Subject: Bare hexacopter frame for camera flying

Hello,

We supply people who build their own camera drones. We need a hexacopter frame, 720 mm between opposite motor shafts, sold bare, without motors or electronics. We expect to sell 5,000 a year.

The owner's equipment is fixed. Each motor has three M3 holes on a 22 mm circle and a shaft end up to 8 mm across. It turns a 10 inch propeller and pulls up to 10 N. The flight controller has holes 45 x 45 mm apart for 3 mm screws and must sit square to the direction of flight. The battery goes underneath, with a camera and gimbal of up to 0.8 kg on M3 screws. Leads from six speed controllers must pass through the body. Take-off weight is up to 23 N.

The frame may weigh 420 g and stand 180 mm high, with at least 120 mm clear under the body. It must not tip over on a 25 degree slope, and must survive a 5 g landing on all its feet, fully loaded. Cameras differ, so at least one landing leg must shift by hand over 150 mm or more, and stay put when the drone lands.

The motor shafts must come out upright without adjustment. The pilot must be able to tell front from rear in the air. People fly from wet grass, and they crash: a broken arm or leg should be changed in the field with two small hand tools.

The maker is a plastics moulder with its own toolroom. Slides in its moulds can run only square to one another, and whatever it can't mould must arrive ready to fit.

Regards

## Design

**Loads first**

Six motors at 10 N lift 60 N against a weight of 23 N, so full thrust is rare, but every arm must carry it. A 5 g landing gives 23 x 5 / 3 = 38 N a foot if three feet share it evenly; I use 40 N. The same landing pulls the 0.8 kg payload down with 0.8 x 9.81 x 5 = 39 N.

With shafts 360 mm from the centre, neighbours are also 360 mm apart. Propellers of 254 mm then clear each other by 106 mm.

**Arms that stay straight and cannot twist**

I allow an arm about 2 mm of bend at full thrust. It is free for 294.5 mm beyond the hub. A 10 x 10 x 1 square tube has a second moment of 492 mm4, so in pultruded carbon fibre at 130 GPa it bends 10 x 294.5³ / (3 x 130,000 x 492) = 1.3 mm. An 8 mm tube of the same wall would bend 2.8 mm. Moulded nylon arms of the same section, at about 6 GPa, would bend nearly 30 mm. Aluminium would bend 2.5 mm and add 81 g over six arms, which takes the frame past 420 g.

The tube is square because a square socket holds the motor upright by its faces. A round tube would leave that to the screw holes and their clearance. The supplier cuts, chamfers and drills the tubes, so they arrive ready to fit.

**A hub without slides**

A one-piece hub with six closed sockets needs cores drawn at 60 degrees to each other, which this toolroom can't do. I split the hub into two plates that each draw straight. The lower has six open channels; the upper closes them. The channel walls stop 0.3 mm below the upper deck, so the thirteen M3 screws clamp the arms and not the walls.

Each arm lies 42.5 mm deep, with screws at radii 35 and 56 mm; the sliding leg's arm has a third at 45.5 mm. At 0.3 N m a screw pulls about 0.3 / (0.25 x 0.003) = 400 N, which puts 27 MPa on the nylon under its head. Thrust tries to lift the arm at the outer screw with 10 x 337 / 33 = 102 N, well inside that clamp. The screws run into flanged brass inserts, each with its flange on the far side, so that tightening seats it. Six more inserts open downward for the payload. Their flanges lie inside the hub, so the load seats them too, at under 7 N each if they share it evenly.

Windows line up through both decks for leads and battery straps. Four posts carry the controller, square to the forward arm. They stand 5.5 mm high, which leaves 2.5 mm between the screw heads and the board.

**Three legs, one of which slides**

Three feet stand firm on rough ground where four would rock. They go under alternate arms, and the forward arm has none, so the camera looks out between two legs 120 degrees apart.

The slope and the sliding leg decide the lean. With the sliding leg pushed in against the hub, a vertical leg would leave the centre only 49 mm inside the line between two feet. With the mass taken at arm height, 146.5 mm, the frame tips at 18 degrees. Leaning the legs 30 degrees sets each foot 82 mm further out than its bracket. The margin becomes 92 mm and the tipping angle 32 degrees.

The leg bracket is one moulding: a 35 mm sleeve on the arm and a slanting socket for the leg. A hinged or bolted socket would add a joint that has to hold 40 x 82 = 3.3 N m. Two brackets are pinned at radius 141 mm by a cable tie through the arm's side walls, where bending stress is least. The third slides. Ribs in its sleeve stand 9.9 mm apart on a 10 mm tube, so the walls spring and grip. I estimate a push of 80 N to move it. A landing straight up the leg pushes it with 40 x tan 30° = 23 N. A thumbscrew would hold more surely, but it adds pieces and presses on a 1 mm tube wall.

Legs bottom on ledges in their sockets, so landing loads pass through the tube's ends. A tie at each end only keeps the leg from pulling out. The feet are 41 mm dishes with domed soles.

**Moulding the fittings**

All fittings are PA6-GF30, injection moulded; at 5,000 frames a year that is 30,000 motor mounts and 15,000 each of brackets and feet. The mount parts at the underside of its pad, and one slide forms its socket. The sockets have narrow ribs without draft, so the tube is guided evenly although the core itself is drafted. In the mount, two lands 10 mm apart sit under the screw head and the insert, so the screw closes on the tube instead of bending a wall across a gap. The ribs under the pad are scalloped for the motor screws' heads.

The bracket's leg socket lies at 60 degrees to its sleeve, and a slide can't run there. A loose steel core forms it, leaves the mould with the piece and is drawn out at the bench. That is handwork on every bracket, and I accept it to keep the bracket in one piece. The foot is drawn along the leg's direction, with two side pins for its tie's holes.

Forward mounts, brackets and feet are green and the rear ones black, from the same moulds.

**Assembly and repair**

Inserts are pressed in hot. The arms are laid in the lower plate, where a low wall brings their holes into line; then come the upper plate and its screws. Brackets slide on from the arm ends and two of them are tied; then come the mounts, each held by one screw from below. Legs and feet come last, each tied as it goes on. To change an arm, the owner takes out its mount screw and two hub screws (three on the sliding leg's arm), eases the neighbouring hub screws and draws it outward. If the arm carries a leg, the bracket comes off too, and its tie, if it has one, is cut. A leg needs two ties cut. A 2.5 mm hex key and side cutters do both.

**Check against the request**

- Shaft spacing 720 mm, motor and controller patterns, M3 payload points, lead openings (twelve windows through both decks, each at least 10 mm across), two-tool repair: met. The shaft hole is 10 mm.
- Battery and gimbal together under the hub: not shown. Their sizes must be asked of you and laid out round the six payload points.
- Mass: met on estimate. I aim at 360 g and my sum comes to about 370 g, of which the tubes are 135 g.
- Height: met, 160 mm over the controller posts. Clearance under the hub: met, 138 mm.
- Slope: met, 32 degrees with the sliding leg at its worst place and the load balanced about the hub's centre, at arm height or lower.
- Leg travel: met in length, 218 mm. Shifting it by hand: not shown. The thickest tube in the narrowest sleeve springs the walls by 0.195 mm, which takes a push of about 156 N, so the ribs must be eased once a pin holds the leg. Staying put: missed. On the thinnest tube the grip falls to about 40 N, and if the sleeve is also at its widest, only 0.005 mm of interference is left and it may slip. The sleeve must be gauged after the nylon has taken up moisture. A loose one can be tied at radius 141 mm like the others. To hold wherever it is set, this bracket needs, before release, a pin pushed by hand through it and one of a row of cross holes along the arm. The holes' spacing, what keeps the pin in and the arm's strength with those holes have to be worked out, and the model has neither pin nor row yet.
- 5 g landing: to be tested. The feet share it unevenly: with the sliding leg pushed right in, its foot takes 115 / (1 + 2 x 158 / 223) = 48 N, above my 40 N. Fully out, its foot is 376 mm from the centre and takes only 26 N in a level landing, but an uneven one may still bring 40 N. The arm then sees 40 x 320 / 71 = 180 MPa at its outer hub hole, without the hole's notch. Whether the drilled tube bears that has still to be worked out from its supplier's strength figures. With two hub screws the outer one could see 40 x 353 / 33 = 428 N, above its 400 N clamp, and the hub might open there. So the sliding leg's arm has a third screw and insert, midway between the two; the outer one then sees 40 x 353 x 33 / (33² + 22.5²) = 292 N, for one more screw to undo in a repair. With the sliding leg fully out, the tied feet take up to 44 N each, which gives 44 x 200 / 33 = 267 N, so their arms keep two screws. The clamp falls as the nylon creeps, so whether it stays above 292 N must be tested on a hub screwed together weeks before.
- Upright shafts: set by the sockets, to be tested on assembled frames. The hub's flex adds an estimated 2.1 mm to the arm's 1.3 mm at full thrust, and the first vibration is near 28 Hz. Together that is 3.4 mm; the 2 mm I allow is for the arm's own bend, which keeps within it. Whether the frame flies steadily with the hub's flex added must be tested, and the decks stiffened with ribs or thickness if it doesn't.
- Front from rear in the air, and wet use: to be tested.

Two further weak spots: a full-weight 5 g landing on one foot brings the bracket close to its strength by my estimate, and the frame's screws must not be tightened beyond 0.3 N m. The bracket has to be calculated for those 115 N in moist nylon, and thickened if it falls short. A plain hex key can't show the torque, so the kit needs one that slips at 0.3 N m.

design.py (build123d, millimetres) builds the pieces and their assembly, and ends with product, the parts list, where each made piece names the folder of its shop programs. Its other words: bodies: what moves as one, the first standing still; joins: how the copies of a body hold; joints: a tree, each at 0 in the pose drawn; holds_by: the pair that keeps a setting, or hand, or load; stops: copies that meet at the end of a range; order: each copy with the way it comes from, and how far; show: about six seconds of the product at work; in_place: wound, tied or threaded where it sits; carries: the load of its use; yearly: how many are made in a year; spec: the ratings, loads, sizes and flows of such a product; tools: tool points with their payload; tolerances: datums, sizes and fits that matter, by piece.

FILE: design.py
"""Hexacopter airframe, 720 mm: square carbon tubes in glass-filled nylon fittings. Sold bare, without motors or electronics."""
import math

from build123d import *


# Materials
NYLON = "PA6-GF30"
CARBON, CARBON_DENSITY = "carbon fibre", 1.55  # g/cm3; at 130 GPa, 10 N at the motor bends an arm 1.3 mm

# Layout
MOTOR_RADIUS = 360
ARM_HEIGHT = 146.5  # arm axes over the floor
ARMS = 6
ARM_ANGLES = [-90 + i * 360 / ARMS for i in range(ARMS)]  # the first three are the green, forward side
BAY_HALF_ANGLE = 180 / ARMS
LEG_STATION = 141  # radius of the cross hole at which a leg bracket is tied to its arm
FRONT_LEG_SHIFT = -20  # the front bracket is not tied: it is slid along its arm, and only the grip of its sleeve holds it, which may slip with the thinnest tube in the widest sleeve
LEG_LEAN = 30  # from the vertical; bracket and foot are rigid sockets, with no pivot

# Tubes: pultruded stock, which its supplier cuts, chamfers and drills
TUBE, TUBE_TOLERANCE = 10, 0.05
TUBE_WALL = 1
TUBE_CORNER = 0.5
TUBE_CHAMFER = 0.3
ARM_LENGTH = 328  # the ends lie in the sockets
ARM_START = 23  # radius of the inner end
END_HOLE = 12  # from an arm's end to its first hole
END_PLAY = 0.4  # between an arm's ends and the sockets' floors, so that the screws find their holes
HOLE_PITCH = 10.5
HOLE = 3.4  # ISO 273 clearance for M3; it also passes a 2.5 mm cable tie
HUB_HOLES = [ARM_START + END_HOLE + i * HOLE_PITCH for i in range(3)]  # the middle one is a spare, but takes a third screw on the sliding leg's arm
HUB_SCREWS = HUB_HOLES[::2]
MOUNT_HOLES = [ARM_START + ARM_LENGTH - END_HOLE - i * HOLE_PITCH for i in range(2)]  # the outer one is a spare
MOUNT_SCREW = MOUNT_HOLES[1]
LEG_LENGTH = 148  # the ends lie in the sockets
LEG_START = 14  # along the leg, from the arm's axis to its upper end
LEG_HOLE = 13  # from each end of a leg to its tie
LEG_SOCKET_DEPTH = 23
ARM_DRILLING = [r - ARM_START for r in HUB_HOLES + MOUNT_HOLES]
STATION_DRILLING = [LEG_STATION - ARM_START]
LEG_DRILLING = [LEG_HOLE, LEG_LENGTH - LEG_HOLE]

# Sockets for 10 mm square tube
FITTING = 15  # outside
SCREWED_HEIGHT = 16  # of hub and motor mount, whose screws end flush
BUSH_SIDE = 8.3  # from the arm's axis to the face that holds the bushes
DRAFT = 1
CORE_DRAFT = 0.5
EDGE = 0.6  # radius of outside edges and of the roots of walls
SOCKET_CORNER = 0.4  # under the tube's own
SOCKET, SOCKET_RADIUS = 10.3, 0.7  # at its floor
GUIDE_FIT = 10.1  # across eight guide ribs, which run parallel in the drafted socket and bring the loads to the tube's corners
GUIDE_WIDTH = 1.2
GUIDE_OFFSET = 3.8
GRIP_FIT = 9.9  # across a flat rib in the middle of each side wall; the walls of socket and tube spring by the difference, and grip
GRIP_WIDTH = 4.4
CLAMP_FIT = 10  # across the lands in the roof and the bottom of a screwed socket, which its screw draws onto the tube
FIT_TOLERANCE = 0.045  # on the sleeve's grip ribs and the mount's lands, gauged once the nylon has taken up its moisture
LEAD_IN = 0.6
STOP_GAP = TUBE - 2 * TUBE_WALL  # between the two ledges that are a socket's floor

# Hub: two straight-pull plates that part under the top deck
HUB_FLATS = 121
HUB_CORNER = 65.5  # radius of the socket mouths
DECK = 2.4
CENTRE_HOLE = 16  # hexagon, across flats
CLAMP_GAP = 0.3  # the channels' walls end this far under the top deck, so that the screws close the plates on the arms alone
CHANNEL_END = 11  # radius to which the arm channels are cored
STOP_WALL, STOP_HEIGHT = 2, 2.5  # a low wall brings the arm's holes near the hub's when it is laid in
LUG_RADIUS, LUG_THICKNESS, LUG_HEIGHT = 18, 1.5, 3  # six lugs pilot the top plate in the channels
CLAMP_SLOPE = 20  # of the edges of the strips that clamp the arms
SPOKE = 17  # deck left over each socket, between the windows
TRIANGLE_BASE = 33  # radii along the middle of a bay
WINDOW_FROM, WINDOW_TO = 41, 53
WINDOW_BAR = 6
WINDOW_CORNER = 0.8
OPEN_BAYS = (60, 240)  # bays without a post have their triangle in the top deck too
ACCESSORY_RADIUS = 39  # six free M3 bushes open downward, for a battery tray or a gimbal; their flanges lie inside, on the deck
POST_SQUARE = 45  # flight controller pattern, 45 x 45
POST_TURN = 60  # squares the controller to the middle green arm
POST_HEIGHT = 5.5
POST_BASE, POST_TOP = 9, 6
POST_HOLE = 2.6  # pilot for a 3 mm thread-forming screw
POST_HOLE_DEPTH = 6.5

# Motor mount, about the motor's axis
PAD = 30.5
PAD_THICKNESS = 2.8
SHAFT_HOLE = 10
MOTOR_CIRCLE = 22  # for the three-hole base of the owner's motor
MOTOR_HOLE = 3.2  # ISO 273 fine clearance for M3; it takes M2.5 and M2 too
HEAD_ROOM = 6.2  # the ribs are scalloped for the motor screws' heads and their driver
MOUNT_MOUTH = -41.5
MOUNT_END = -6.5  # the sleeve ends open here, under the pad
RIB_FROM, RIB_TO = -9, 12
RIB_GAP = 10.4

# Leg bracket, about its cross hole
SLEEVE_FROM, SLEEVE_TO = -11, 24
CROTCH = 1.2  # radius between sleeve and leg socket

# Foot
DISH = 41
DISH_DEPTH = 7.5
DISH_WALL = 2.2
DISH_OFFSET = 1.5  # the leg's axis meets the bowl's floor this far outside its middle
SOLE_RADIUS, SOLE_KNUCKLE = 43, 2.5
FOOT_FILLET = 1.2  # round the socket's root

# Threaded bush: a flanged brass heat-set insert, M3
THREAD, THREAD_PITCH = 3, 0.5
BUSH_LENGTH = 3  # one diameter of thread, and clear of the arm
BUSH_FLANGE, BUSH_FLANGE_HEIGHT = 5.5, 0.6
BUSH_SEAT = 4  # the insert maker's hole; the body is drawn plain at this size, and its knurl of 4.6 melts in
BUSH_RECESS = 5.6
BUSH_CHAMFER = 0.2

# Socket cap screw, ISO 4762 M3. It is tightened to 0.3 N m and no more: about 400 N, which is 27 MPa on the nylon under its head.
SCREW_LENGTH = SCREWED_HEIGHT
SCREW_HEAD, SCREW_HEAD_HEIGHT = 5.5, 3
SCREW_KEY, SCREW_KEY_DEPTH = 2.5, 1.65

# Cable tie, 2.5 x 100
TIE_WIDTH, TIE_THICKNESS = 2.5, 1
TIE_HEAD = (3.6, 5, 4.7)  # height, length, width
TIE_TAIL = 1.5  # left after cutting
TIE_BEND = 0.3  # inside radius
TIE_SLACK = 0.1
TIE_IN_HOLE = 1  # the strap lies this far off the hole's axis, drawn against its side

# Worked out
HALF, HEAD_SIDE = FITTING / 2, SCREWED_HEIGHT - BUSH_SIDE
SIN_LEAN, COS_LEAN = math.sin(math.radians(LEG_LEAN)), math.cos(math.radians(LEG_LEAN))
FOOT_ALONG = (ARM_HEIGHT - DISH_WALL) / COS_LEAN  # along the leg to the bowl's floor
HUB_FLOOR, HUB_SPLIT = DECK - BUSH_SIDE, HEAD_SIDE - DECK  # the inner faces of the two decks
WALL_TOP = HUB_SPLIT - CLAMP_GAP
BAY_ANGLES = [angle + BAY_HALF_ANGLE for angle in ARM_ANGLES]
PAD_UNDERSIDE = BUSH_SIDE - PAD_THICKNESS
MOUTH = TUBE + 2 * LEAD_IN
CROTCH_REACH = (HALF + TIE_HEAD[2] / 2 * SIN_LEAN) / COS_LEAN  # the arm tie's head sits between sleeve and leg socket


def leg_plane(along, origin=(0, 0, 0)):
    """Across the leg, so far down it from origin; z points down the leg and x outward."""
    return Plane(origin, x_dir=(COS_LEAN, 0, SIN_LEAN), z_dir=(SIN_LEAN, 0, -COS_LEAN)).offset(along)


def foot_plane(along):
    """The same place on the leg in the foot's coordinates, with z pointing up the leg."""
    return leg_plane(along - FOOT_ALONG, (DISH_OFFSET, 0, DISH_WALL)).reverse()


def arm_plane(x, way=1):
    """Across an arm that lies along X; z points along it, and x is upright."""
    return Plane((x, 0, 0), x_dir=(0, 0, 1), z_dir=(way, 0, 0))


def socket_room(floor, depth, screwed=False):
    """The room for a tube's end, from the plane of its floor to its mouth: drafted, with a lead-in, eight guide ribs and two grip ribs.
    In place of the grip ribs, a screwed socket has a land between the guide ribs under its screw's head, and another under its bush."""
    from_crest = (Align.MIN, Align.CENTER)
    with BuildPart(mode=Mode.PRIVATE) as room:
        with BuildSketch(floor):
            RectangleRounded(SOCKET, SOCKET, SOCKET_RADIUS)
        extrude(amount=depth, taper=-CORE_DRAFT)
        with BuildSketch(floor):
            with PolarLocations(GUIDE_FIT / 2, 4), Locations((0, -GUIDE_OFFSET), (0, GUIDE_OFFSET)):
                Rectangle(GUIDE_WIDTH, GUIDE_WIDTH, align=from_crest)
            if screwed:
                with PolarLocations(CLAMP_FIT / 2, 2):
                    Rectangle(GUIDE_WIDTH, 2 * GUIDE_OFFSET - GUIDE_WIDTH, align=from_crest)
            else:
                with PolarLocations(GRIP_FIT / 2, 2, 90):
                    Rectangle(GUIDE_WIDTH, GRIP_WIDTH, align=from_crest)
        extrude(amount=depth, mode=Mode.SUBTRACT)
        with BuildSketch(floor.offset(depth)):
            RectangleRounded(MOUTH, MOUTH, SOCKET_RADIUS + LEAD_IN)
        extrude(amount=-2 * LEAD_IN, taper=45)
    return room.part


def tie_hole(centre):
    """A cross hole through both side walls, with a recess in each for the head of a screw that may stand in for the tie."""
    with BuildPart(mode=Mode.PRIVATE) as hole:
        with Locations(centre):
            Cylinder(HOLE / 2, FITTING, rotation=(90, 0, 0))
        with BuildSketch(*[Plane(centre, z_dir=(0, way, 0)).offset(HALF - BUSH_FLANGE_HEIGHT) for way in (1, -1)]):
            Circle(BUSH_RECESS / 2)
        extrude(amount=HALF)
    return hole.part


def bush_seat(face):
    """The stepped hole for a bush, under the plane of a wall's outer face."""
    with BuildPart(mode=Mode.PRIVATE) as seat:
        with BuildSketch(face):
            Circle(BUSH_RECESS / 2)
        extrude(amount=-BUSH_FLANGE_HEIGHT)
        with BuildSketch(face):
            Circle(BUSH_SEAT / 2)
        extrude(amount=-HALF)
    return seat.part


def bay_sketch(inset, outer):
    """The wedge between two arms, about +X: inset from both arms' axes, and reaching out to outer."""
    tip = inset / math.sin(math.radians(BAY_HALF_ANGLE))
    side = (outer - tip) * math.tan(math.radians(BAY_HALF_ANGLE))
    with BuildSketch(mode=Mode.PRIVATE) as wedge:
        Polygon((tip, 0), (outer, -side), (outer, side), align=None)
        fillet(wedge.vertices(), WINDOW_CORNER)
    return wedge.sketch


def turned(angles):
    return [Rot(0, 0, angle) for angle in angles]


def hub_outline():
    with BuildSketch(mode=Mode.PRIVATE) as outline:
        RegularPolygon(HUB_FLATS / 2, ARMS, major_radius=False, rotation=BAY_HALF_ANGLE)
        RegularPolygon(HUB_CORNER, ARMS, major_radius=False, mode=Mode.INTERSECT)
        fillet(outline.vertices(), WINDOW_CORNER)
    return outline.sketch


def hub_deck(triangle_bays):
    """A deck's plan: the centre hole, two edge windows in each bay for leads and straps, and triangular windows in these bays."""
    with BuildSketch(mode=Mode.PRIVATE) as edge_windows:
        add(bay_sketch(SPOKE / 2, WINDOW_TO))
        Rectangle(2 * WINDOW_FROM, HUB_FLATS, mode=Mode.SUBTRACT)
        Rectangle(HUB_FLATS, WINDOW_BAR, mode=Mode.SUBTRACT)
        fillet(edge_windows.vertices().filter_by(lambda v: math.isclose(v.X, WINDOW_FROM) or abs(v.Y) < WINDOW_BAR), WINDOW_CORNER)
    with BuildSketch(mode=Mode.PRIVATE) as deck:
        add(hub_outline())
        RegularPolygon(CENTRE_HOLE / 2, ARMS, major_radius=False, rotation=BAY_HALF_ANGLE, mode=Mode.SUBTRACT)
        with Locations(turned(BAY_ANGLES)):
            add(edge_windows.sketch, mode=Mode.SUBTRACT)
        with Locations(turned(triangle_bays)):
            add(bay_sketch(SPOKE / 2, TRIANGLE_BASE), mode=Mode.SUBTRACT)
    return deck.sketch


def along_arms(radii):
    return [turn * Pos(r, 0) for turn in turned(ARM_ANGLES) for r in radii]


def hub_screw_places():
    """Two on each arm, and a third on the first arm, whose leg slides and can stand furthest out."""
    return along_arms(HUB_SCREWS) + along_arms(HUB_HOLES)[1:2]


def accessory_places():
    return [turn * Pos(ACCESSORY_RADIUS, 0) for turn in turned(BAY_ANGLES)]


def make_hub_bottom():
    """The lower deck, with six walled channels that space the arms at 60 degrees, and open bays between them."""
    floor = Plane.XY.offset(HUB_FLOOR)
    with BuildPart() as bay:
        with BuildSketch(floor):
            add(bay_sketch(HALF, HUB_CORNER))
        extrude(amount=SCREWED_HEIGHT, taper=-CORE_DRAFT)
        fillet(bay.edges().group_by(Axis.Z)[0], EDGE)
    with BuildPart() as channel:
        with BuildSketch(Plane.XY.offset(-TUBE / 2)), Locations((CHANNEL_END, 0)):
            RectangleRounded(HUB_CORNER, GUIDE_FIT, EDGE, align=(Align.MIN, Align.CENTER))
        extrude(amount=SCREWED_HEIGHT, taper=-CORE_DRAFT)
        fillet(channel.edges().group_by(Axis.Z)[0], SOCKET_CORNER)
        with BuildSketch(Plane.XY.offset(WALL_TOP - LEAD_IN)), Locations((LUG_RADIUS - LUG_HEIGHT, 0)):  # lead-in for the arm
            Rectangle(HUB_CORNER, TUBE, align=(Align.MIN, Align.CENTER))
        extrude(amount=2 * LEAD_IN, taper=-45)
    with BuildPart() as plate:
        with BuildSketch(floor):
            add(hub_outline())
            RegularPolygon(CENTRE_HOLE / 2, ARMS, major_radius=False, rotation=BAY_HALF_ANGLE, mode=Mode.SUBTRACT)
        extrude(amount=WALL_TOP - HUB_FLOOR, taper=CORE_DRAFT)
        with Locations(turned(BAY_ANGLES)):
            add(bay.part, mode=Mode.SUBTRACT)
        with Locations(turned(ARM_ANGLES)):
            add(channel.part, mode=Mode.SUBTRACT)
        with BuildSketch(Plane.XY.offset(-TUBE / 2)), Locations(turned(ARM_ANGLES)), Locations((ARM_START - END_PLAY, 0)):
            Rectangle(STOP_WALL, TUBE + STOP_WALL, align=(Align.MAX, Align.CENTER))
        extrude(amount=STOP_HEIGHT)
        with BuildSketch(floor):
            add(hub_deck(BAY_ANGLES))
        extrude(amount=-DECK)
        fillet(plate.faces().sort_by(Axis.Z)[0].outer_wire().edges(), EDGE)
        with Locations(along_arms(HUB_HOLES)):
            add(bush_seat(Plane.XY.offset(-BUSH_SIDE).reverse()), mode=Mode.SUBTRACT)
        with Locations(accessory_places()):
            Hole(BUSH_SEAT / 2)
    return plate.part


def make_hub_top():
    """The upper deck, with the controller posts; six strips under it clamp the arms."""
    underside = Plane.XY.offset(HUB_SPLIT)
    with BuildPart() as plate:
        with BuildSketch(underside):
            add(hub_deck(OPEN_BAYS))
        extrude(amount=DECK)
        fillet(plate.faces().sort_by(Axis.Z)[-1].outer_wire().edges(), EDGE)
        with BuildSketch(underside), Locations(turned(ARM_ANGLES)), Locations((ARM_START, 0)):
            Rectangle(HUB_CORNER - EDGE / 2 - ARM_START, GUIDE_FIT, align=(Align.MIN, Align.CENTER))
        extrude(amount=TUBE / 2 - HUB_SPLIT, taper=CLAMP_SLOPE)
        with BuildSketch(underside), PolarLocations(LUG_RADIUS, ARMS, ARM_ANGLES[0]):
            Rectangle(LUG_THICKNESS, GUIDE_FIT)
        extrude(amount=-LUG_HEIGHT, taper=DRAFT)
        chamfer(plate.edges().group_by(Axis.Z)[0], LEAD_IN / 2)
        with Locations(Rot(0, 0, POST_TURN)), GridLocations(POST_SQUARE, POST_SQUARE, 2, 2):
            with Locations((0, 0, HEAD_SIDE)):
                Cone(POST_BASE / 2, POST_TOP / 2, POST_HEIGHT, align=(Align.CENTER, Align.CENTER, Align.MIN))
            with Locations((0, 0, HEAD_SIDE + POST_HEIGHT)):
                Hole(POST_HOLE / 2, POST_HOLE_DEPTH)
        fillet([edge for edge in plate.edges().filter_by(GeomType.CIRCLE) if math.isclose(edge.radius, POST_BASE / 2)], EDGE)
        with Locations(along_arms(HUB_HOLES)):
            Hole(HOLE / 2)
    return plate.part


def mount_room():
    """The mount's socket, and the opening through its floor."""
    stop = ARM_START + ARM_LENGTH + END_PLAY - MOTOR_RADIUS
    with BuildPart(mode=Mode.PRIVATE) as room:
        add(socket_room(arm_plane(stop, -1), stop - MOUNT_MOUTH, screwed=True))
        with BuildSketch(arm_plane(stop)):
            RectangleRounded(TUBE, STOP_GAP, 2 * SOCKET_CORNER)
        extrude(amount=MOUNT_END - stop + EDGE, taper=CORE_DRAFT)
    return room.part


def make_motor_mount():
    """A sleeve for the arm's end, whose top runs on as the motor pad and whose sides run on as two ribs."""
    parting = Plane.XY.offset(PAD_UNDERSIDE)
    from_mouth = (Align.MIN, Align.CENTER)
    with BuildPart() as mount:
        with BuildSketch(parting), Locations((MOUNT_MOUTH, 0)):
            Rectangle(RIB_TO - MOUNT_MOUTH, FITTING, align=from_mouth)
        extrude(amount=-(HEAD_SIDE + PAD_UNDERSIDE), taper=CORE_DRAFT)
        with BuildSketch(Plane.XZ):
            Polygon((RIB_FROM, -HEAD_SIDE), (RIB_TO, -HEAD_SIDE), (RIB_TO, PAD_UNDERSIDE), align=None)
        extrude(amount=FITTING, both=True, mode=Mode.SUBTRACT)
        fillet(mount.edges().group_by(Axis.Z)[0].filter_by(Axis.X), EDGE)
        with BuildSketch(parting), Locations((MOUNT_END, 0)):
            Rectangle(PAD, RIB_GAP, align=from_mouth)
        extrude(amount=-FITTING, taper=-CORE_DRAFT, mode=Mode.SUBTRACT)
        with BuildSketch(parting), PolarLocations(MOTOR_CIRCLE / 2, 3):
            Circle(HEAD_ROOM / 2)
        extrude(amount=-FITTING, taper=-CORE_DRAFT, mode=Mode.SUBTRACT)
        with BuildSketch(parting) as top:
            Circle(PAD / 2)
            with Locations((MOUNT_MOUTH, 0)):
                Rectangle(-MOUNT_MOUTH, FITTING, align=from_mouth)
            fillet(top.vertices().filter_by_position(Axis.X, -PAD / 2, 0), PAD_THICKNESS)
        extrude(amount=PAD_THICKNESS)
        fillet(mount.edges().group_by(Axis.Z)[-1], EDGE)
        add(mount_room(), mode=Mode.SUBTRACT)
        with Locations((0, 0, BUSH_SIDE)):
            Hole(SHAFT_HOLE / 2, PAD_THICKNESS)
            with PolarLocations(MOTOR_CIRCLE / 2, 3):
                Hole(MOTOR_HOLE / 2, PAD_THICKNESS)
            with Locations([(r - MOTOR_RADIUS, 0) for r in MOUNT_HOLES]):
                Hole(HOLE / 2)
                add(bush_seat(Plane.XY), mode=Mode.SUBTRACT)
    return mount.part


def sleeve_room(way):
    """Half of the bracket's sleeve, from its waist to the outer (1) or the inner (-1) end."""
    return socket_room(arm_plane((SLEEVE_FROM + SLEEVE_TO) / 2, way), (SLEEVE_TO - SLEEVE_FROM) / 2)


def leg_socket_room():
    """The room for the leg's upper end, cored on between two ledges."""
    with BuildPart(mode=Mode.PRIVATE) as room:
        with BuildSketch(leg_plane(LEG_START)):
            RectangleRounded(TUBE, STOP_GAP, 2 * SOCKET_CORNER)
        extrude(amount=-LEG_START, taper=CORE_DRAFT)
        split(bisect_by=Plane.XY.offset(-HALF), keep=Keep.BOTTOM)
        add(socket_room(leg_plane(LEG_START), LEG_SOCKET_DEPTH))
    return room.part


def make_leg_bracket():
    """One Y-shaped moulding: a sleeve that grips the arm, and the slanting socket for the leg, each with a cross hole for its tie.
    The sleeve slides under a firm push of about 80 N, 40 on the thinnest tube; a landing straight up the leg pushes it with 23."""
    with BuildPart() as bracket:
        with BuildSketch(Plane.XZ) as side:
            Rectangle(FITTING, LEG_START + LEG_SOCKET_DEPTH, rotation=LEG_LEAN, align=(Align.CENTER, Align.MAX))
            with Locations((SLEEVE_FROM, 0)):
                Rectangle(SLEEVE_TO - SLEEVE_FROM, FITTING, align=(Align.MIN, Align.CENTER))
            fillet(side.vertices().filter_by(lambda v: math.isclose(v.Y, -HALF) and SLEEVE_FROM < v.X < SLEEVE_TO), CROTCH)
        extrude(amount=HALF, both=True, taper=CORE_DRAFT)
        fillet(bracket.edges().group_by(Axis.Y)[0] + bracket.edges().group_by(Axis.Y)[-1], EDGE)
        add([sleeve_room(1), sleeve_room(-1), leg_socket_room()], mode=Mode.SUBTRACT)
        for along in (0, LEG_START + LEG_HOLE):
            add(tie_hole(leg_plane(along).origin), mode=Mode.SUBTRACT)
    return bracket.part


def foot_hole_centre():
    return foot_plane(LEG_START + LEG_LENGTH - LEG_HOLE).origin


def foot_room():
    """The room for the leg's lower end, cored on between two ledges."""
    floor = foot_plane(LEG_START + LEG_LENGTH)
    with BuildPart(mode=Mode.PRIVATE) as room:
        add(socket_room(floor, LEG_SOCKET_DEPTH))
        with BuildSketch(floor):
            RectangleRounded(TUBE, STOP_GAP, 2 * SOCKET_CORNER)
        extrude(amount=-FITTING, taper=CORE_DRAFT)
    return room.part


def sole_profile():
    """Half the section of the dish, filled to its rim: a spherical sole that turns up in a knuckle."""
    with BuildSketch(mode=Mode.PRIVATE) as profile:
        Rectangle(DISH / 2, DISH_DEPTH, align=Align.MIN)
        with Locations((0, SOLE_RADIUS)):
            Circle(SOLE_RADIUS, mode=Mode.INTERSECT)
        fillet(profile.vertices().group_by(Axis.X)[-1].sort_by(Axis.Y)[0], SOLE_KNUCKLE)
    return profile.sketch


def bowl(sunk=0):
    """The hollow of the dish, and all that lies above it; sunk lowers its floor into the wall."""
    edge = DISH / 2 - DISH_WALL
    depth = DISH_DEPTH - DISH_WALL
    with BuildPart(mode=Mode.PRIVATE) as hollow:
        with BuildSketch(Plane.XZ):
            with BuildLine():
                RadiusArc((0, DISH_WALL - sunk), (edge, DISH_DEPTH - sunk), -(edge ** 2 + depth ** 2) / (2 * depth))
                Polyline((edge, DISH_DEPTH - sunk), (edge + DISH, DISH_DEPTH + DISH), (0, DISH_DEPTH + DISH), (0, DISH_WALL - sunk))
            make_face()
        revolve(axis=Axis.Z)
    return hollow.part


def make_foot():
    """A shallow dish with a domed sole, and a slanting socket that stands in it."""
    mouth = foot_plane(LEG_START + LEG_LENGTH - LEG_SOCKET_DEPTH)
    with BuildPart() as socket:
        with BuildSketch(mouth):
            RectangleRounded(FITTING, FITTING, EDGE)
        extrude(amount=-DISH, taper=-CORE_DRAFT)
        add(foot_room(), mode=Mode.SUBTRACT)
        add(bowl(DISH_WALL / 2), mode=Mode.INTERSECT)
    with BuildPart() as foot:
        with BuildSketch(Plane.XZ):
            add(sole_profile())
        revolve(axis=Axis.Z)
        add(bowl(), mode=Mode.SUBTRACT)
        fillet(foot.edges().group_by(Axis.Z)[-1], EDGE)
        add(socket.part)
        root = [edge for edge in foot.edges(Select.NEW) if (edge @ 0.5 - mouth.origin).cross(mouth.z_dir).length > HALF]
        fillet(root, FOOT_FILLET)
        add(tie_hole(foot_hole_centre()), mode=Mode.SUBTRACT)
    return foot.part


def tube(length, upright_holes=(), cross_holes=()):
    """Square tube along X from 0, drilled through both walls."""
    with BuildPart() as piece:
        with BuildSketch(Plane.YZ):
            RectangleRounded(TUBE, TUBE, TUBE_CORNER)
            Rectangle(TUBE - 2 * TUBE_WALL, TUBE - 2 * TUBE_WALL, mode=Mode.SUBTRACT)
        extrude(amount=length)
        chamfer([edge for end in piece.faces().filter_by(Axis.X) for edge in end.outer_wire().edges()], TUBE_CHAMFER)
        for places, turn in ((upright_holes, 0), (cross_holes, 90)):
            for x in places:
                with Locations(Pos(x, 0, 0) * Rot(turn, 0, 0)):
                    Hole(HOLE / 2)
    return piece.part


def make_arm():
    return tube(ARM_LENGTH, ARM_DRILLING)


def make_leg_arm():
    """An arm that carries a leg: it has a cross hole for the bracket's tie."""
    return tube(ARM_LENGTH, ARM_DRILLING, STATION_DRILLING)


def make_leg():
    return tube(LEG_LENGTH, cross_holes=LEG_DRILLING)


def make_bush():
    """Flanged M3 insert. Its flange lies on the far side from its screw, which draws it onto its seat; its knurl keeps it from turning."""
    on_base = (Align.CENTER, Align.CENTER, Align.MIN)
    with BuildPart() as bush:
        Cylinder(BUSH_FLANGE / 2, BUSH_FLANGE_HEIGHT, align=on_base)
        Cylinder(BUSH_SEAT / 2, BUSH_LENGTH, align=on_base)
        chamfer(bush.edges().sort_by(Axis.Z)[-1], BUSH_CHAMFER)
        Hole(THREAD / 2)
    return bush.part


def make_screw():
    with BuildPart() as screw:
        Cylinder(SCREW_HEAD / 2, SCREW_HEAD_HEIGHT, align=(Align.CENTER, Align.CENTER, Align.MIN))
        Cylinder(THREAD / 2, SCREW_LENGTH, align=(Align.CENTER, Align.CENTER, Align.MAX))
        rims = screw.edges().filter_by(GeomType.CIRCLE).sort_by(Axis.Z)
        chamfer([rims[0], rims[-1]], THREAD_PITCH / 2)
        with BuildSketch(Plane.XY.offset(SCREW_HEAD_HEIGHT)):
            RegularPolygon(SCREW_KEY / 2, 6, major_radius=False)
        extrude(amount=-SCREW_KEY_DEPTH, mode=Mode.SUBTRACT)
    return screw.part


def cable_tie(reach):
    """A tie drawn tight: through a hole along Y, and round the face that lies at x = reach, where its head sits."""
    width = FITTING + 2 * TIE_SLACK
    with BuildPart() as tie:
        with BuildSketch(), Locations(((TIE_IN_HOLE + reach) / 2, 0)):
            RectangleRounded(reach - TIE_IN_HOLE + 2 * TIE_THICKNESS, width + 2 * TIE_THICKNESS, TIE_BEND + TIE_THICKNESS)
            RectangleRounded(reach - TIE_IN_HOLE, width, TIE_BEND, mode=Mode.SUBTRACT)
        extrude(amount=TIE_WIDTH / 2, both=True)
        with BuildSketch(Plane.YZ.offset(reach)):
            RectangleRounded(TIE_HEAD[1], TIE_HEAD[2], TIE_THICKNESS)
        extrude(amount=TIE_HEAD[0])
        fillet(tie.edges().group_by(Axis.X)[-1], TIE_BEND)
        with BuildSketch(Plane.YZ.offset(reach + TIE_HEAD[0])):
            Rectangle(TIE_THICKNESS, TIE_WIDTH)
        extrude(amount=TIE_TAIL)
    return tie.part


def make_leg_tie():
    """Pins a leg's end in its socket or its foot."""
    return cable_tie(HALF + TIE_SLACK)


def make_arm_tie():
    """Pins a bracket at its station on the arm."""
    return cable_tie(CROTCH_REACH)


if __name__ == "__main__":
    centre = Pos(0, 0, ARM_HEIGHT)
    arms = [centre * Rot(0, 0, angle) for angle in ARM_ANGLES]
    stations = [arm * Pos(LEG_STATION + shift, 0, 0) for arm, shift in zip(arms[::2], (FRONT_LEG_SHIFT, 0, 0))]
    down_leg = Rot(0, 90 - LEG_LEAN, 0)
    on_floor = Pos(FOOT_ALONG * SIN_LEAN - DISH_OFFSET, 0, -ARM_HEIGHT)
    inward = Rot(0, 90, 0)
    arm, leg_arm, leg = make_arm(), make_leg_arm(), make_leg()
    mount, bracket, foot = make_motor_mount(), make_leg_bracket(), make_foot()
    bush, screw = make_bush(), make_screw()
    leg_tie, arm_tie = make_leg_tie(), make_arm_tie()
    assembly = Compound(children=[
        centre * make_hub_bottom(),  # Hub bottom plate-1
        centre * make_hub_top(),  # Hub top plate-1
        *[place * Pos(ARM_START, 0, 0) * leg_arm for place in arms[::2]],  # Leg arm
        *[place * Pos(ARM_START, 0, 0) * arm for place in arms[1::2]],  # Arm
        *[place * Pos(MOTOR_RADIUS, 0, 0) * mount for place in arms[:3]],  # Green motor mount
        *[place * Pos(MOTOR_RADIUS, 0, 0) * mount for place in arms[3:]],  # Black motor mount
        *[place * bracket for place in stations[:2]],  # Green leg bracket
        stations[2] * bracket,  # Black leg bracket-1
        *[place * down_leg * Pos(LEG_START, 0, 0) * leg for place in stations],  # Leg
        *[place * on_floor * foot for place in stations[:2]],  # Green foot
        stations[2] * on_floor * foot,  # Black foot-1
        *[centre * place * Pos(0, 0, -BUSH_SIDE) * bush for place in hub_screw_places()],  # Bush
        *[centre * place * Pos(0, 0, HUB_FLOOR + BUSH_FLANGE_HEIGHT) * Rot(180, 0, 0) * bush for place in accessory_places()],  # Bush
        *[place * Pos(MOUNT_SCREW, 0, BUSH_SIDE) * Rot(180, 0, 0) * bush for place in arms],  # Bush
        *[centre * place * Pos(0, 0, HEAD_SIDE) * screw for place in hub_screw_places()],  # Screw
        *[place * Pos(MOUNT_SCREW, 0, -HEAD_SIDE) * Rot(180, 0, 0) * screw for place in arms],  # Screw
        *[place * Rot(0, 90 + LEG_LEAN, 0) * arm_tie for place in stations[1:]],  # Arm tie
        *[place * down_leg * Pos(LEG_START + x, 0, 0) * inward * leg_tie for x in LEG_DRILLING for place in stations],  # Leg tie
    ])


def copies(name, first, last):
    return [f"{name}-{i}" for i in range(first, last + 1)]


def outward(angle, lean=90):
    """Along the arm at this angle, or down its leg with the leg's lean."""
    level, angle = math.sin(math.radians(lean)), math.radians(angle)
    return [level * math.cos(angle), level * math.sin(angle), -math.cos(math.radians(lean))]


def point(angle, radius):
    """On the axis of the arm at this angle."""
    return [radius * math.cos(math.radians(angle)), radius * math.sin(math.radians(angle)), ARM_HEIGHT]


def carbon_tube(length, holes):
    section = TUBE ** 2 - (TUBE - 2 * TUBE_WALL) ** 2
    return {"bought": f"pultruded carbon fibre square tube {TUBE} x {TUBE} x {TUBE_WALL}, outside +-{TUBE_TOLERANCE}, cut to {length}, with {holes} holes of {HOLE}",
            "material": CARBON, "finish": ANTHRACITE, "grams": round(section * length * CARBON_DENSITY / 1000, 1)}


def gauged(face, opposite):
    """A socket's width, from a point on one of its faces to a point on the opposite one."""
    return {"datums": [face], "features": [{"at": opposite, "place": FIT_TOLERANCE}]}


HUB_GREEN, GREEN, BLACK, ANTHRACITE = "#36bdad plastic", "#36c99e plastic", "#26262a plastic", "#3a373b matt plastic"
TIE = {"bought": "cable tie 2.5 x 100, nylon, 80 N", "material": "pa66", "finish": "black nylon", "grams": 0.3, "flexible": True}
HUB = "Hub bottom plate-1"
UP, DOWN = [0, 0, 1], [0, 0, -1]
ARM_COPIES = [f"{'Arm' if i % 2 else 'Leg arm'}-{i // 2 + 1}" for i in range(ARMS)]
MOUNTS = copies("Green motor mount", 1, 3) + copies("Black motor mount", 1, 3)
BRACKETS = copies("Green leg bracket", 1, 2) + ["Black leg bracket-1"]
FEET = copies("Green foot", 1, 2) + ["Black foot-1"]
LEGS, LEG_TIES, FOOT_TIES, ARM_TIES = copies("Leg", 1, 3), copies("Leg tie", 1, 3), copies("Leg tie", 4, 6), copies("Arm tie", 1, 2)
ARM_BUSHES, ACCESSORY_BUSHES, MOUNT_BUSHES = copies("Bush", 1, 13), copies("Bush", 14, 19), copies("Bush", 20, 25)
LEG_ANGLES = ARM_ANGLES[::2]
MOTOR_THRUST = 10  # N, of a 1200 rpm/V motor with a 10 inch propeller on three cells
PAYLOAD = 0.8  # kg, a camera and its gimbal on the six free bushes
TAKE_OFF_WEIGHT = 23  # N, with the owner's gear and the payload
LANDING = 40  # N on a foot: all the weight, arrested at 5 g
PAYLOAD_PULL = 40  # N, in that landing
FRONT_STATION = LEG_STATION + FRONT_LEG_SHIFT
LEG_TRAVEL = [HUB_CORNER - SLEEVE_FROM - FRONT_STATION, MOTOR_RADIUS + MOUNT_MOUTH - SLEEVE_TO - FRONT_STATION]
SLEEVE_GAUGE = gauged(*[[SLEEVE_TO / 2, way * GRIP_FIT / 2, 0] for way in (-1, 1)])
MOUNT_GAUGE = gauged(*[[sum(MOUNT_HOLES) / 2 - MOTOR_RADIUS, 0, way * CLAMP_FIT / 2] for way in (1, -1)])

# The kit has no drives, boards or cables. The six rotor axes stand upright through the pads' centre holes, 360 mm apart, and
# belong to the owner's motors. The owner's flight controller goes on the posts, the 11.1 V battery under the hub, and the
# leads of the six speed controllers through the bays and windows.
product = {
    "name": "Hexacopter frame, 720 mm",
    "yearly": 5000,
    "pieces": {
        "Hub bottom plate": {"folder": "hub_bottom", "material": NYLON, "finish": HUB_GREEN},
        "Hub top plate": {"folder": "hub_top", "material": NYLON, "finish": HUB_GREEN},
        "Arm": carbon_tube(ARM_LENGTH, len(ARM_DRILLING)),
        "Leg arm": carbon_tube(ARM_LENGTH, len(ARM_DRILLING + STATION_DRILLING)),
        "Leg": carbon_tube(LEG_LENGTH, len(LEG_DRILLING)),
        "Green motor mount": {"folder": "motor_mount", "material": NYLON, "finish": GREEN},
        "Black motor mount": {"folder": "motor_mount", "material": NYLON, "finish": BLACK},
        "Green leg bracket": {"folder": "leg_bracket", "material": NYLON, "finish": GREEN},
        "Black leg bracket": {"folder": "leg_bracket", "material": NYLON, "finish": BLACK},
        "Green foot": {"folder": "foot", "material": NYLON, "finish": GREEN},
        "Black foot": {"folder": "foot", "material": NYLON, "finish": BLACK},
        "Bush": {"bought": f"flanged heat-set insert M{THREAD} x {BUSH_LENGTH}, knurled brass, flange {BUSH_FLANGE}, for a hole of {BUSH_SEAT}",
                 "material": "brass", "finish": "blackened steel", "grams": 0.2,  # black nickel plate
                 "threads": [{"male": False, "d": THREAD, "pitch": THREAD_PITCH, "from": [0, 0, 0], "to": [0, 0, BUSH_LENGTH]}]},
        "Screw": {"bought": f"ISO4762 M{THREAD}x{SCREW_LENGTH}", "finish": "blackened steel"},  # black zinc, with a nylon locking patch at the tip
        "Arm tie": TIE,
        "Leg tie": TIE,
    },
    "tolerances": {"Green leg bracket": SLEEVE_GAUGE, "Black leg bracket": SLEEVE_GAUGE,
                   "Green motor mount": MOUNT_GAUGE, "Black motor mount": MOUNT_GAUGE},
    "bodies": {"frame": [HUB], "front leg": [BRACKETS[0], LEGS[0], FEET[0], LEG_TIES[0], FOOT_TIES[0]]},
    "joins": [
        *[[bush, HUB, "press"] for bush in ARM_BUSHES + ACCESSORY_BUSHES],  # all bushes are pressed in hot, so that the nylon flows into the knurl
        *[[bush, mount, "press"] for bush, mount in zip(MOUNT_BUSHES, MOUNTS)],
        *[[tie, held, "tie"] for tie, held in zip(ARM_TIES + LEG_TIES + FOOT_TIES, BRACKETS[1:] + BRACKETS + FEET)],
        *[[tie, held, "tie"] for tie, held in zip(ARM_TIES + LEG_TIES + FOOT_TIES, ARM_COPIES[2::2] + LEGS + LEGS)],
    ],
    "joints": [{"name": "front leg", "type": "slide", "on": "frame", "moves": "front leg", "at": point(LEG_ANGLES[0], FRONT_STATION),
                "axis": outward(LEG_ANGLES[0]), "range": LEG_TRAVEL, "holds_by": [BRACKETS[0], ARM_COPIES[0]]}],
    "stops": [{"joint": "front leg", "at": LEG_TRAVEL[0], "between": [BRACKETS[0], HUB]},
              {"joint": "front leg", "at": LEG_TRAVEL[1], "between": [BRACKETS[0], MOUNTS[0]]}],
    "order": [
        {"put": [HUB]},
        {"put": ARM_BUSHES, "from": DOWN, "travel": 10},
        {"put": ACCESSORY_BUSHES, "from": UP, "travel": 20},
        {"put": ARM_COPIES, "from": UP, "travel": 20},
        {"put": ["Hub top plate-1"], "from": UP, "travel": 15},
        {"put": copies("Screw", 1, 13), "from": UP, "travel": 25},
        *[{"put": [bracket], "from": outward(angle), "travel": ARM_LENGTH} for bracket, angle in zip(BRACKETS, LEG_ANGLES)],
        {"put": ARM_TIES, "in_place": "threaded"},
        *[step for mount, bush, angle in zip(MOUNTS, MOUNT_BUSHES, ARM_ANGLES) for step in (
            {"group": mount + " with bush", "steps": [{"put": [mount]}, {"put": [bush], "from": UP, "travel": 10}]},
            {"put": [f"@{mount} with bush"], "from": outward(angle), "travel": 40})],
        {"put": copies("Screw", 14, 19), "from": DOWN, "travel": 25},
        *[{"put": [leg], "from": outward(angle, LEG_LEAN), "travel": 35} for leg, angle in zip(LEGS, LEG_ANGLES)],
        {"put": LEG_TIES, "in_place": "threaded"},
        *[{"put": [foot], "from": outward(angle, LEG_LEAN), "travel": 35} for foot, angle in zip(FEET, LEG_ANGLES)],
        {"put": FOOT_TIES, "in_place": "threaded"},
    ],
    "show": [{"move": {"front leg": LEG_TRAVEL[0]}, "seconds": 1}, {"move": {"front leg": LEG_TRAVEL[1]}, "seconds": 2.5},
             {"move": {"front leg": -FRONT_LEG_SHIFT}, "seconds": 2}, {"move": {"front leg": 0}, "seconds": 0.7}],
    "carries": [{"on": ["Hub top plate-1"], "newtons": TAKE_OFF_WEIGHT}],
    "tools": [{"on": HUB, "at": [0, 0, ARM_HEIGHT - BUSH_SIDE], "payload_kg": PAYLOAD}],
    "spec": {
        "grams": 360,
        "size": [None, None, 155],
        "mates": [["Hub top plate-1", f"holes {POST_SQUARE}"], [MOUNTS[0], f"PCD {MOTOR_CIRCLE}"]],
        "loads": [{"on": mount, "newtons": MOTOR_THRUST, "way": UP, "at": point(angle, MOTOR_RADIUS)} for mount, angle in zip(MOUNTS, ARM_ANGLES)]
                 + [{"on": foot, "newtons": LANDING, "way": UP} for foot in FEET]
                 + [{"on": FEET[0], "newtons": LANDING / COS_LEAN, "way": [-v for v in outward(LEG_ANGLES[0], LEG_LEAN)]}]
                 + [{"on": bush, "newtons": PAYLOAD_PULL / len(ACCESSORY_BUSHES), "way": DOWN} for bush in ACCESSORY_BUSHES],
    },
}
